**Wooden oval planter: product brief**

**Who and why**
- Balcony and terrace gardeners who grow flowers or herbs and move the planter, full, to follow the sun or shelter it.
- They want real wood in a dark finish, not plastic.

**Capacity and size**
- Holds at least 7.5 litres to the rim, with at least 150 mm of depth for roots.
- Fits a shop shelf bay 450 mm long, 260 mm deep and 230 mm high, ready for use.
- Weighs at most 3 kg empty.

**Moving it**
- Full and wet it may weigh 18 kg. One person lifts it with both hands; nothing may loosen or stay bent.
- Gloved fingers need 30 mm of clear room.
- At rest, nothing provided for lifting may stand out more than 10 mm beyond the planter's outline. People brush past on narrow balconies.

**Environment**
- Outdoors all year, in rain and frost, often on wet ground. Should last five seasons if oiled each spring.
- Rain must drain away, also on flat paving.
- It may first spend a winter in a heated shop, where wood dries from 12 to about 8 % moisture. It must not split there.
- No sharp points or edges within reach, inside or out.

**Business**
- 2,000 a year.
- Works cost at most €32, for a shelf price of about €80.

**Maker**
- A mid-sized woodware firm with saws, planers, moulders, lathes, CNC routers, steam boxes, veneer presses, gluing and finishing rooms.
- Suppliers nearby cast, forge, stamp, laser-cut, weld, bend wire, mould plastics, plate and paint. Fasteners, rope, leather and sheet goods come from trade stock.

The designer's answer:

**What the brief really loads**

Soil is a mild load. Taken as a fluid of 1.7 kg/l and 0.172 m deep, it presses with 2.9 kPa at the bottom. The hard loads are the lift and the wood's own movement. I round the 18 kg up to 200 N, so 100 N a hand. Pine moves about 0.25 % across the grain per point of moisture, so drying from 12 to 8 % shrinks a wall of upright boards by 1 % of its girth.

**An oval that can't be bent**

The shelf bay and the 7.5 litres lead me to 400 x 232 mm at the rim and 205 mm high. One bent band would be the simplest wall, but 18 mm pine round an end of 110 mm radius is strained 9/101, about 9 %, and breaks. Laminations of 4 mm see 2 % and would bend if steamed, but need a press mould, which the cost aim doesn't favour at 2,000 a year.

So I build the wall from 24 flat upright staves, six to each of four tangent arcs: 110 mm radius at the ends, 800 mm on the sides. Four staves an end would save work, but a hoop would then stand 6.9 mm off the middle of each; with six it is 3 mm. There are only two stave shapes, 52 mm wide at the rim for the ends and 35 mm for the sides. Both narrow toward the foot, and this taper leans the wall out by 6.5 degrees.

Oak would last longer, but 3.4 litres of wall at 0.7 instead of 0.5 kg/l takes the planter from 2.7 to 3.4 kg, over the limit, and costs more. I take pine with a preservative stain.

Flat mitres slide while the glue is wet. Each stave therefore has a 12 mm radius bead on its left edge and a matching cove on its right, which keep neighbours flush at 27.5 degrees round the ends and at 2.5 along the sides. The same cutters serve both shapes. The cove's outer lip would run out to a thin edge, so 1 mm comes off it, and each joint shows as a fine V.

**Glue and hoops together**

A hoop's inward press is its tension over the radius, so on the 800 mm sides it is only a seventh of that at the ends. Hoops alone won't hold the sides; waterproof D4 glue does. Glue alone leaves nothing to hold the ring if a joint lets go, so I add two steel hoops. Soil puts at most about 1.45 kPa x 0.17 m x 0.8 m = 200 N on the pair, some 3 MPa in a 25.4 x 1.21 mm strip.

The lean is the wedge. A hoop goes over the foot and is driven up until it grips; the slope of 0.11 is well under the friction of painted steel on wood, so it stays. A millimetre of girth shifts it 1.4 mm in height, so no pilot hole is drilled before the hoop stands. The lower hoop lies 6 to 31 mm above the ground, where it restrains the wall round the floor's edge.

A straight strip would touch at its upper edge and stand 2.9 mm off at the lower, so the blank is a curved strip, laser-cut from galvanised sheet, rolled, butt-welded at the back and powder-coated. Four screws keep each hoop up when the wood dries. At each end the strip runs flat over the stave that takes the screw.

**A floor that must not split the wall**

Plywood keeps its size in both directions and is one router job. Soil stresses the 15 mm sheet to under 1 MPa; plywood bears over 10. Its edge is thinned to an 8.5 mm rounded tongue in a 9 mm groove round the staves, unglued, with 1.4 mm of room at the sides and 1.9 mm at the ends, where the wall shrinks furthest. The groove is 8.5 mm deep and leaves over 9 mm of wood outside it. More room would cost seat: pushed to one side, the tongue still overlaps the far lip by 5.7 mm, and pushed to one end by 4.7 mm, but 4 mm of either is rounding. Swelling freely from 12 to 20 %, the wall would gain 3.4 mm at each end and lose this seat, so the lower hoop's hold must be tested wet.

The floor's top is 32.5 mm above the ground, which leaves 172 mm for roots. Three 13 mm holes drain it, and four notches across the feet, 16 mm wide and 4 mm high, let the water out from under it. They stay below the lower hoop's edge at 6 mm.

**Lifting without pinched fingers**

A hand slot 30 mm high with 20 mm of wood above it would lower the soil line to 122 mm, under the 150. A fixed bow of 4 mm wire, 38 mm under the rim and with 30 mm of finger room, would stand out about 30 mm beyond the rim, where 10 mm is allowed. That leaves a folding loop.

I put the loops on the long sides. A 38 mm plate across the middle joint there stands only 0.4 mm off at its edges; across an end joint it would be 4.6 mm. The hands are also 318 mm apart instead of about 486.

A loop free to turn right up would lie against the hoop, with no room for fingers. So it stops at 90 degrees to the wall. The price is a moment: 100 N x 42 mm = 4.2 N m. Each leg sees 50 N x 42 mm, which in 4 mm wire is 334 MPa of plain bending, already past mild steel. With the bends and twist I estimate 610 MPa, about half the yield of hard-drawn spring wire. In 3 mm wire it would be 2.4 times that, and the loop would bend.

The wire's ends turn in a sleeve rolled from the plate, and their bent tips stand through two windows. The tips keep the loop captive and meet the windows' ends as stops, so no pin or spring is needed. The plate is 1.9 mm S355; I estimate 300 MPa in the sleeve's lower leg. Two screws 17.5 mm below the axis each take 100 x 47.5 / 17.5 / 2 = 136 N. With 14 mm of its length in pine, such a screw holds roughly 600 N; if weathering halves that, it is still twice the need.

**Making and assembling it**

There are 48,000 staves a year, so the cove is moulded by the metre and the rest routed in one clamping. For 4,000 plates, a press tool at, say, €20,000 over two years adds €5 a planter, a sixth of the cost aim. I laser-cut the blanks, form the sleeves over a mandrel and mill the windows. The loops come from a CNC wire former. All twelve screws are one bought size, 3 x 16 mm in black stainless steel. Under a hoop they leave 3.3 mm of an 18 mm stave over the tip; a 15 mm stave would leave 0.3 mm.

The staves are glued up as two half walls, slid onto the floor's edge and closed. The notches are routed across the feet, and the tub is dipped in stain. The upper hoop is driven, drilled through and screwed, then the lower. Each plate's open sleeve goes over its loop and is rolled shut, and the handle is pulled once with 100 N in a jig; the handles are then screwed on just under the upper hoop.

**Verdict on each target**

- Capacity and depth: met, 8.8 litres against 7.5 and 172 mm against 150.
- Shelf bay: met, 401 x 243 x 205 mm over the upper hoop and the folded handles, in 450 x 260 x 230.
- Empty mass: 2.7 of 3 kg (wall 1.7, floor 0.4, hoops 0.5, handles 0.1), but pine over 0.58 kg/l would miss, so the order must cap its density.
- Lift: a steady one is carried, by estimate; that nothing stays bent is to be tested. I expect the tips to dent the window edges by about 0.1 mm under the first load, and the stop to settle about 2 degrees higher. Each handle therefore takes this set at the works, from one 100 N pull in a jig. The full tub pulls with 18 x 9.81 / 2 = 88 N a hand, 12 % less, and a test must show that this adds none. A full lift on one handle would still leave it about 6 degrees higher. A jerked lift can also pass 100 N; the plate must be sized for it before release.
- Finger room: met, 36 mm between sleeve and grip against 30. It takes three fingers, not a whole hand, and bare wire is hard without gloves.
- Projection at rest: met, 5.5 mm beyond the rim, of 10 allowed.
- Drainage: met. Uncut, the staves' feet would form a closed ring, and on smooth paving about 0.7 litres could stand under the floor. The four notches are open down to the ground. Heavy rain, 100 mm an hour on an opening of 0.06 m², brings 1.7 ml/s, which needs only 7 mm/s through their 4 x 16 x 4 = 256 mm².
- Heated shop: to be tested. At 1 % shrinkage the ends need 1.7 mm. The 1.4 mm that serves the sides would fall short there, so the floor is 0.5 mm shorter at each end, which gives 1.9 mm and costs some seat. Flat-sawn pine, at 0.36 % a point, would need 2.4 mm, so the staves must be ordered quarter-sawn.
- Five seasons: to be tested. Pine feet on wet ground are the weak spot; their end grain must be sealed, which isn't in the model yet. The hinges rub paint off zinc-free steel, which must become galvanised or stainless. A full, wet tub must also be frozen. Swelling also presses the hoops into the staves' edges, and after a dry spell only the screws hold them up.
- Sharp points: met, no screw comes through. Edges: to be checked, above all the loops' cut tips, which are tumbled and coated.
- Works cost: not costed; it must be, against the €32, before release. Pine, two stave shapes, one screw size and no press tools serve it.

One more trade-off: the upper hoop and the handles sit high, with only 8 mm of wall above the hoop. This puts the grips 162 mm above the ground in a lift, about 40 mm over the full tub's centre of mass. With all this 35 mm lower they would be only a little above it, and a full tub could tip lengthwise. The price is that the folded handles stand out 35 x 0.11 = 4 mm more, 5.5 mm in all. Plants raise the centre of mass, so a lift with plants in must be tried.

design.py (build123d, millimetres) builds the pieces and their assembly, and ends with product, the parts list, where each made piece names the folder of its shop programs. Its other words: bodies: what moves as one, the first standing still; joins: how the copies of a body hold; joints: a tree, each at 0 in the pose drawn; holds_by: the pair that keeps a setting, or hand, or load; stops: copies that meet at the end of a range; order: each copy with the way it comes from, and how far; show: about six seconds of the product at work; slack: loose by nature, but captive; carries: the load of its use; yearly: how many are made in a year; spec: the ratings, loads, sizes and flows of such a product.

FILE: design.py
"""Oval planter: 24 pine staves glued round a floating floor, two welded hoops, two swing handles."""
from math import atan, cos, degrees, radians, sin, sqrt, tan

from build123d import *


# Wall: an oval of four tangent arcs, with the same number of staves on each
HEIGHT, LEAN, WALL = 205, 6.5, 18
PER_ARC = 6
END_R, SIDE_R = 110, 800  # at the rim
END_TURN = 27.5  # from one end stave to the next
SIDE_TURN = 180 / PER_ARC - END_TURN
JOINT_R = 12  # each stave's left edge is a bead that lies in the cove of its neighbour
LIP = 1  # taken off the cove's outer lip
EASE, EASE_IN = 1, 2  # chamfers across the staves' ends, outside and inside
NOTCH_W, NOTCH_H = 16, 4  # routed across four feet of the glued tub, below the lower hoop, to let water out

# Floor of exterior plywood, its rounded tongue in a level groove
GROOVE_Z, GROOVE_W, GROOVE_DEPTH, GROOVE_R = 24, 9, 8.5, 4
FLOOR_T, TONGUE_T = 15, 8.5
FLOOR_PLAY, SHOULDER_ROOM = 1.5, 2.5  # all round: the glued wall shrinks as it dries, and the plywood doesn't
END_PLAY = 0.5  # more at each end, where the wall shrinks furthest
DRAIN_D, DRAIN_PITCH, DRAINS = 13, 90, 3

# Hoops: driven up the taper until they grip the staves' edges, then screwed where they stand
HOOP_W = 25.4
HOOP_T, WELD_GAP = 1.21, 0.2  # the ends are butt-welded at the back and ground flush
UPPER_Z, LOWER_Z = 184, 18.5  # middle of the strip; the handles hang from the upper hoop's height
COAT = 0.1  # powder
KINK_R = 3  # where the strip leaves a screwed stave

# Screws: pan head wood screws 3 x 16 with cross recess
SCREW_D, SCREW_L, SCREW_PITCH, POINT_L, HEAD_D, HEAD_H = 3, 16, 1.35, 3.6, 6, 2.4
RECESS_L, RECESS_W, RECESS_DEPTH = 3, 0.7, 1.5
CLEAR_D, PILOT_D, PILOT_DEPTH = 3.4, 2, 15  # the pilots are drilled in the hooped tub, through hoop and plate
SCREW_Z = {UPPER_Z: 188, LOWER_Z: 18}
SCREW_OFFSET = 7.5

# Handle: a sleeve rolled shut round the loop, whose tips stop at both ends of two windows
PLATE_W, PLATE_DROP, PLATE_CORNER = 38, 26, 5
PLATE_T = 1.9
ROOT_R, SLEEVE_R = 1.6, 2.3  # inside radii; the tail, bent after coating, has the sleeve's
STANDOFF = 5.5  # from the plate's back to the middle of the sleeve
TAIL_DROP = 2.6  # the sleeve's end turns down behind the wire and props itself on the root
FIX_X, FIX_DROP = 12.5, 17.5
WINDOW_X, WINDOW_W, WINDOW_R = 6, 8, 2.4
WIRE_D = 4
LOOP_TOP, LOOP_DROP, LOOP_FLARE = 22.5, 42, 68  # half the short side, depth, slope of the legs
GRIP_R, BEND_R = 10, 6
TIP_X, TIP_L, TIP_ANGLE = 6.5, 9, 75
POSE, CARRY = 28, 90

HANDLE_Z = UPPER_Z - (HOOP_W / 2 + SLEEVE_R + PLATE_T) * cos(radians(LEAN))
SLOPE = tan(radians(LEAN))
SPREAD = PER_ARC * SIDE_TURN / 2
END_CENTRE = Vector((SIDE_R - END_R) * sin(radians(SPREAD)), 0)
SIDE_CENTRE = Vector(0, (SIDE_R - END_R) * cos(radians(SPREAD)))
END, SIDE = (END_R, END_TURN), (SIDE_R, SIDE_TURN)  # the two kinds of stave
# The arcs, anticlockwise from the front: kind, centre, first bearing
ARCS = FRONT, RIGHT, BACK, LEFT = ((SIDE, SIDE_CENTRE, -90 - SPREAD), (END, END_CENTRE, -90 + SPREAD),
                                   (SIDE, -SIDE_CENTRE, 90 - SPREAD), (END, -END_CENTRE, 90 + SPREAD))
MIDDLE = PER_ARC // 2  # the stave after the middle joint of an arc
JOINT_CENTRE = sqrt(JOINT_R ** 2 - (WALL / 2) ** 2), WALL / 2


def polar(centre, radius, bearing):
    return centre + Vector(radius, 0).rotate(Axis.Z, bearing)


def radius_at(kind, z):
    return kind[0] - (HEIGHT - z) * SLOPE


def half_width(kind, z):
    return radius_at(kind, z) * sin(radians(kind[1] / 2))


def face_lean(kind):
    return degrees(atan(SLOPE * cos(radians(kind[1] / 2))))


def stave_place(arc, i):
    kind, centre, first = arc
    bearing = first + (i + 0.5) * kind[1]
    foot = polar(centre, radius_at(kind, 0) * cos(radians(kind[1] / 2)), bearing)
    return Pos(foot) * Rot(0, 0, bearing + 90) * Rot(face_lean(kind), 0, 0)


def joint_plane(kind, side):
    """Square to a stave's left (-1) or right (1) joint, at the foot: x along the wall, y inward."""
    return Plane(Pos(side * half_width(kind, 0), 0) * Rot(-face_lean(kind), 0, side * kind[1] / 2) * Rot(LEAN, 0, 0))


def on_face(kind, x, z):
    """A place on a stave's outer face: x from its middle, z above the ground."""
    return Pos(x, 0, z / cos(radians(face_lean(kind)))) * Rot(90, 0, 0)


HANDLE = Pos(0, SIDE_CENTRE.Y - radius_at(SIDE, HANDLE_Z), HANDLE_Z) * Rot(LEAN, 0, 0)
FIXES = [Pos(x, 0, -FIX_DROP) * Rot(90, 0, 0) for x in (-FIX_X, FIX_X)]
END_PILOTS = {z: on_face(END, 0, at) for z, at in SCREW_Z.items()}
SIDE_PILOTS = {z: on_face(SIDE, SCREW_OFFSET - half_width(SIDE, at), at) for z, at in SCREW_Z.items()}
LEFT_FIX, RIGHT_FIX = (stave_place(FRONT, i).inverse() * HANDLE * fix for i, fix in zip((MIDDLE - 1, MIDDLE), FIXES))


def stave_side(kind):
    """A stave seen from its edge: y through the wall, z along the grain, both ends level in the tub."""
    lean = radians(face_lean(kind))
    length, skew = HEIGHT / cos(lean), WALL * tan(lean)
    with BuildSketch(Plane.YZ) as side:
        Polygon((0, 0), (WALL, -skew), (WALL, length - skew), (0, length), align=None)
        chamfer(side.vertices().group_by(Axis.X)[0], EASE)
        chamfer(side.vertices().group_by(Axis.X)[-1], EASE_IN)
    return side.sketch


def groove_plane(kind):
    """On the inner face, at the groove's lower flank: x level and inward, y up."""
    lean = face_lean(kind)
    return Plane(Plane.YZ * Pos(WALL, GROOVE_Z / cos(radians(lean)) - WALL * tan(radians(lean))) * Rot(0, 0, -lean))


def make_stave(kind, pilots=(), notched=False):
    """Grain along z, outer face on y = 0, origin in the middle of its foot."""
    with BuildPart() as stave:
        extrude(stave_side(kind), amount=half_width(kind, HEIGHT) + WALL / 2, both=True)
        with BuildSketch(groove_plane(kind)):
            RectangleRounded(2 * GROOVE_DEPTH, GROOVE_W, GROOVE_R, align=(Align.CENTER, Align.MIN))
        extrude(amount=HEIGHT, both=True, mode=Mode.SUBTRACT)
        with BuildSketch(joint_plane(kind, -1)):  # bead
            with Locations(JOINT_CENTRE):
                Rectangle(3 * JOINT_R, 3 * JOINT_R, align=(Align.MAX, Align.CENTER))
                Circle(JOINT_R, mode=Mode.SUBTRACT)
        extrude(amount=2 * HEIGHT, both=True, mode=Mode.SUBTRACT)
        cove = joint_plane(kind, 1)
        with BuildSketch(cove):
            with Locations(JOINT_CENTRE):
                Circle(JOINT_R)
        extrude(amount=2 * HEIGHT, both=True, mode=Mode.SUBTRACT)
        split(bisect_by=Plane(cove.origin - (LIP, 0, 0), z_dir=cove.z_dir.cross(Vector(0, 1, 0))))
        if notched:
            with Locations(Rot(-face_lean(kind), 0, 0)):  # level in the tub
                Box(NOTCH_W, 3 * WALL, 2 * NOTCH_H, mode=Mode.SUBTRACT)
        for pilot in pilots:
            with Locations(pilot):
                Hole(PILOT_D / 2, PILOT_DEPTH)
    return stave.part


def make_end_stave():
    return make_stave(END)


def make_screwed_end_stave():
    return make_stave(END, END_PILOTS.values(), notched=True)


def make_side_stave():
    return make_stave(SIDE)


def make_left_handle_stave():
    return make_stave(SIDE, [LEFT_FIX], notched=True)


def make_right_handle_stave():
    return make_stave(SIDE, [RIGHT_FIX, *SIDE_PILOTS.values()])


TONGUE_INSET, SHOULDER_INSET = WALL - GROOVE_DEPTH + FLOOR_PLAY, WALL + SHOULDER_ROOM


def floor_outline(inset):
    """The outside of the wall at the groove, shortened by END_PLAY at each end and moved in by inset."""
    corners = [polar(centre, radius_at(kind, GROOVE_Z), first + i * kind[1]) for kind, centre, first in ARCS for i in range(PER_ARC)]
    squeeze = 1 - END_PLAY / max(corner.X for corner in corners)
    with BuildSketch() as plan:
        Polygon(*[(corner.X * squeeze, corner.Y) for corner in corners], align=None)
        offset(amount=-inset, kind=Kind.INTERSECTION)
    return plan.sketch


def make_floor():
    """The tongue's underside lies on z = 0."""
    tongue, shoulder = floor_outline(TONGUE_INSET), floor_outline(SHOULDER_INSET)
    with BuildPart() as floor:
        extrude(tongue, amount=TONGUE_T, dir=(0, 0, 1))
        fillet(floor.edges().filter_by(Plane.XY), GROOVE_R)
        extrude(shoulder, amount=FLOOR_T - TONGUE_T, dir=(0, 0, -1))
        with GridLocations(DRAIN_PITCH, 0, DRAINS, 1):
            Hole(DRAIN_D / 2)
    return floor.part


def hoop_path(z):
    """The middle line of the strip, anticlockwise from the weld."""
    r, big = (radius_at(kind, z) + COAT + HOOP_T / 2 for kind in (END, SIDE))

    def arc(centre, radius, start, end):
        return CenterArc(centre, radius, start, end - start)

    with BuildLine() as path:
        arc(-SIDE_CENTRE, big, 90 - SPREAD + degrees(WELD_GAP / big), 90 + SPREAD)
        back_left = arc(-END_CENTRE, r, 90 + SPREAD, 180 - END_TURN)
        front_left = arc(-END_CENTRE, r, 180, 270 - SPREAD)
        arc(SIDE_CENTRE, big, -90 - SPREAD, -90 + SPREAD)
        front_right = arc(END_CENTRE, r, -90 + SPREAD, -END_TURN)
        back_right = arc(END_CENTRE, r, 0, 90 - SPREAD)
        flats = Line(back_left @ 1, front_left @ 0), Line(front_right @ 1, back_right @ 0)  # on the screwed staves
        for kink in [flat @ end for flat in flats for end in (0, 1)]:
            fillet(path.vertices().sort_by_distance(kink)[0], KINK_R)
    return path.wire()


def hoop_screws(z):
    """The four screws of the hoop at height z, on the strip's outer face."""
    bow = SCREW_OFFSET * (half_width(SIDE, z) - SCREW_OFFSET / 2) / SIDE_R  # of the strip over a flat side stave
    side, end = stave_place(FRONT, MIDDLE) * SIDE_PILOTS[z] * Pos(0, 0, bow), stave_place(RIGHT, MIDDLE - 1) * END_PILOTS[z]
    return [Rot(0, 0, turn) * place * Pos(0, 0, HOOP_T + COAT) for turn in (0, 180) for place in (side, end)]


def make_hoop(z):
    """Flared to the wall's lean; origin on the tub's axis, level with the middle of the strip."""
    path = hoop_path(z)
    with BuildPart() as hoop:
        with BuildSketch(Plane(path @ 0, x_dir=(path % 0).cross(Vector(0, 0, 1)), z_dir=-(path % 0))):
            Rectangle(HOOP_T, HOOP_W, rotation=-LEAN)
        sweep(path=path)
        with Locations([Pos(0, 0, -z) * place for place in hoop_screws(z)]):
            Hole(CLEAR_D / 2, 3 * HOOP_T)
    return hoop.part


def make_upper_hoop():
    return make_hoop(UPPER_Z)


def make_lower_hoop():
    return make_hoop(LOWER_Z)


def make_handle_plate(shut=True):
    """Its back on y = 0, the middle of the sleeve level with the origin. Until the loop is in, the sleeve's tail stands open."""
    middle, root = SLEEVE_R + PLATE_T / 2, ROOT_R + PLATE_T / 2
    with BuildPart() as plate:
        with BuildSketch(Plane.YZ):
            with BuildLine():
                FilletPolyline((-PLATE_T / 2, -PLATE_DROP), (-PLATE_T / 2, -middle), (-STANDOFF, -middle), radius=root)
                CenterArc((-STANDOFF, 0), middle, 90, 180)
                top = FilletPolyline((-STANDOFF, middle), (-PLATE_T / 2, middle), (-PLATE_T / 2, -TAIL_DROP), radius=middle,
                                     mode=Mode.ADD if shut else Mode.PRIVATE)
                if not shut:
                    PolarLine((-STANDOFF, middle), top.length, 0)
            trace(line_width=PLATE_T)
        extrude(amount=PLATE_W / 2, both=True)
        fillet(plate.edges().filter_by(Axis.Y).group_by(Axis.Z)[0], PLATE_CORNER)
        with Locations(FIXES):
            Hole(CLEAR_D / 2)
        # The tips lie flat on the windows' floor when the loop is folded, and flat under their top when it stands out
        with BuildSketch(Plane.XZ.offset(STANDOFF - WIRE_D / 2)), Locations((0, WIRE_D / 2)), GridLocations(2 * WINDOW_X, 0, 2, 1):
            RectangleRounded(WINDOW_W, TIP_L, WINDOW_R, align=(Align.CENTER, Align.MAX))
        extrude(amount=2 * STANDOFF, mode=Mode.SUBTRACT)
    return plate.part


def loop_path():
    """The wire from tip to tip: flat, hanging from its axis x."""
    half = [(TIP_X - TIP_L * cos(radians(TIP_ANGLE)), -TIP_L * sin(radians(TIP_ANGLE))), (TIP_X, 0),
            (LOOP_TOP, 0), (LOOP_TOP + LOOP_DROP / tan(radians(LOOP_FLARE)), -LOOP_DROP)]
    with BuildLine(Plane.XZ) as path:
        FilletPolyline(*half, *[(-x, z) for x, z in reversed(half)], radius=[BEND_R, BEND_R, GRIP_R, GRIP_R, BEND_R, BEND_R])
    return path.wire()


def make_handle_loop():
    path = loop_path()
    with BuildPart() as loop:
        with BuildSketch(Plane(path @ 0, z_dir=path % 0)):
            Circle(WIRE_D / 2)
        sweep(path=path)
    return loop.part


def make_screw():
    with BuildPart() as screw:
        with BuildSketch(Plane.XZ) as half:
            Polygon((0, -SCREW_L), (SCREW_D / 10, -SCREW_L), (SCREW_D / 2, POINT_L - SCREW_L), (SCREW_D / 2, 0),
                    (HEAD_D / 2, 0), (HEAD_D / 2, HEAD_H), (0, HEAD_H), align=None)
            fillet(half.vertices().group_by(Axis.Y)[-1].sort_by(Axis.X)[-1], HEAD_H / 2)
        revolve(axis=Axis.Z)
        with BuildSketch(Plane.XY.offset(HEAD_H)):
            Rectangle(RECESS_L, RECESS_W)
            Rectangle(RECESS_W, RECESS_L)
        extrude(amount=-RECESS_DEPTH, mode=Mode.SUBTRACT)
    return screw.part


# The staves in their order round the wall
DRILLED = {(END, MIDDLE - 1): "Screwed end stave", (SIDE, MIDDLE - 1): "Left handle stave", (SIDE, MIDDLE): "Right handle stave"}
RING = [(DRILLED.get((arc[0], i), "End stave" if arc[0] == END else "Side stave"), stave_place(arc, i))
        for arc in ARCS for i in range(PER_ARC)]
# The handle and the screws at the back and at the far end repeat those in front
HANDLES = [Rot(0, 0, turn) * HANDLE for turn in (0, 180)]
HINGES = [place * Pos(0, -STANDOFF) for place in HANDLES]
HANDLE_SCREWS = [place * fix * Pos(0, 0, PLATE_T) for place in HANDLES for fix in FIXES]
SCREWS = hoop_screws(UPPER_Z) + hoop_screws(LOWER_Z) + HANDLE_SCREWS

if __name__ == "__main__":
    end, screwed_end, side = make_end_stave(), make_screwed_end_stave(), make_side_stave()
    left, right = make_left_handle_stave(), make_right_handle_stave()
    plate, loop, screw = make_handle_plate(), make_handle_loop(), make_screw()
    assembly = Compound(children=[
        Location((0, 0, GROOVE_Z)) * make_floor(),  # Floor-1
        *[place * end for name, place in RING if name == "End stave"],  # End stave
        *[place * screwed_end for name, place in RING if name == "Screwed end stave"],  # Screwed end stave
        *[place * side for name, place in RING if name == "Side stave"],  # Side stave
        *[place * left for name, place in RING if name == "Left handle stave"],  # Left handle stave
        *[place * right for name, place in RING if name == "Right handle stave"],  # Right handle stave
        Location((0, 0, UPPER_Z)) * make_upper_hoop(),  # Upper hoop-1
        Location((0, 0, LOWER_Z)) * make_lower_hoop(),  # Lower hoop-1
        *[place * plate for place in HANDLES],  # Handle plate
        *[place * Rot(-POSE, 0, 0) * loop for place in HINGES],  # Handle loop
        *[place * screw for place in SCREWS],  # Screw
    ])


def way(place, x, y, z):
    return tuple(Plane(place).from_local_coords((x, y, z)) - place.position)


def put(copy, direction, travel):
    return {"put": [copy], "from": direction, "travel": travel}


def stave_copy(n):
    names = [name for name, _ in RING[:n % len(RING) + 1]]
    return f"{names[-1]}-{names.count(names[-1])}"


def half_wall(name, first):
    """Half the staves are glued up in a form, bead in cove; they slide onto the floor from one end."""
    numbers = range(first, first + len(RING) // 2)
    return {"group": name, "steps": [put(stave_copy(n), way(RING[n % len(RING)][1], 1, 0, 0), 20) for n in numbers]}


def handle(n):
    """The open sleeve is passed over the tips and rolled shut."""
    hinge, turned = HINGES[n - 1], HINGES[n - 1] * Rot(CARRY - POSE, 0, 0)
    return {"group": f"handle {n}", "steps": [
        {"put": [f"Handle loop-{n}"]},
        {"put": [f"Handle plate-{n}"], "turn": {"at": tuple(hinge.position), "axis": way(hinge, 1, 0, 0), "angle": CARRY - POSE},
         "path": [way(turned, 0, -20, 0), way(turned, 0, 0, -40)]}]}


def screws(first, last):
    return [put(f"Screw-{n}", way(SCREWS[n - 1], 0, 0, 1), 20) for n in range(first, last + 1)]


def made(name, material, finish, **words):
    return {name: {"folder": name.lower().replace(" ", "_"), "material": material, "finish": finish, **words}}


STAIN = "#50473b stain"
SIDES = (1, "front"), (2, "back")
SWING = [-POSE, CARRY - POSE]
product = {
    "name": "Oval stave planter",
    "yearly": 2000,
    "pieces": {
        **made("Floor", "plywood", STAIN),
        **made("End stave", "pine", STAIN),
        **made("Screwed end stave", "pine", STAIN),
        **made("Side stave", "pine", STAIN),
        **made("Left handle stave", "pine", STAIN),
        **made("Right handle stave", "pine", STAIN),
        **made("Upper hoop", "galvanised steel DX51D", "black paint"),
        **made("Lower hoop", "galvanised steel DX51D", "black paint"),
        **made("Handle plate", "structural steel S355", "black paint", set=True),  # cold-forming sheet S355MC
        **made("Handle loop", "spring steel", "black paint"),  # hard-drawn wire, EN 10270-1 SL
        "Screw": {"bought": "pan head wood screw 3 x 16, cross recess PZ1", "material": "stainless steel 304", "finish": "blackened steel",
                  "threads": [{"male": True, "d": SCREW_D, "pitch": -SCREW_PITCH, "from": [0, 0, 0], "to": [0, 0, -SCREW_L]}]},
    },
    "bodies": {"tub": [], "front loop": ["Handle loop-1"], "back loop": ["Handle loop-2"]},
    "joins": [[stave_copy(n), stave_copy(n + 1), "glue"] for n in range(len(RING))],  # waterproof glue, EN 204 D4
    # Let go, a loop hangs plumb, a little short of its lower stop
    "joints": [{"name": f"{where} handle", "type": "hinge", "on": "tub", "moves": f"{where} loop", "at": tuple(HINGES[n - 1].position),
                "axis": way(HINGES[n - 1], -1, 0, 0), "range": SWING, "holds_by": "posed", "slack": True} for n, where in SIDES],
    "stops": [{"joint": f"{where} handle", "at": at, "between": [f"Handle loop-{n}", f"Handle plate-{n}"]}
              for n, where in SIDES for at in SWING],
    "order": [
        {"put": ["Floor-1"]},
        half_wall("right half", MIDDLE), put("@right half", (1, 0, 0), 2 * END_R),
        half_wall("left half", MIDDLE + 2 * PER_ARC), put("@left half", (-1, 0, 0), 2 * END_R),
        # Each hoop is driven until it grips; only then are the pilots drilled, through its holes
        put("Upper hoop-1", (0, 0, -1), HEIGHT), *screws(1, 4),
        put("Lower hoop-1", (0, 0, -1), HEIGHT), *screws(5, 8),
        # Each handle is laid on the wall just under the hoop, wherever that has come to stand, and drilled through likewise
        handle(1), put("@handle 1", way(HANDLES[0], 0, -1, 0), 30), *screws(9, 10),
        handle(2), put("@handle 2", way(HANDLES[1], 0, -1, 0), 30), *screws(11, 12),
    ],
    "show": [{"move": {"front handle": CARRY - POSE}, "seconds": 1.5}, {"move": {"back handle": CARRY - POSE}, "seconds": 1.5},
             {"move": {"front handle": LEAN - POSE, "back handle": LEAN - POSE}, "seconds": 2}],
    "carries": [{"on": ["Floor-1"], "newtons": 200}],  # wet soil
    "spec": {"size": [401, None, HEIGHT],  # over the upper hoop
             "loads": [{"on": f"Handle loop-{n}", "newtons": 100, "way": [0, 0, 1]} for n, _ in SIDES]},  # the filled tub, lifted by both
}
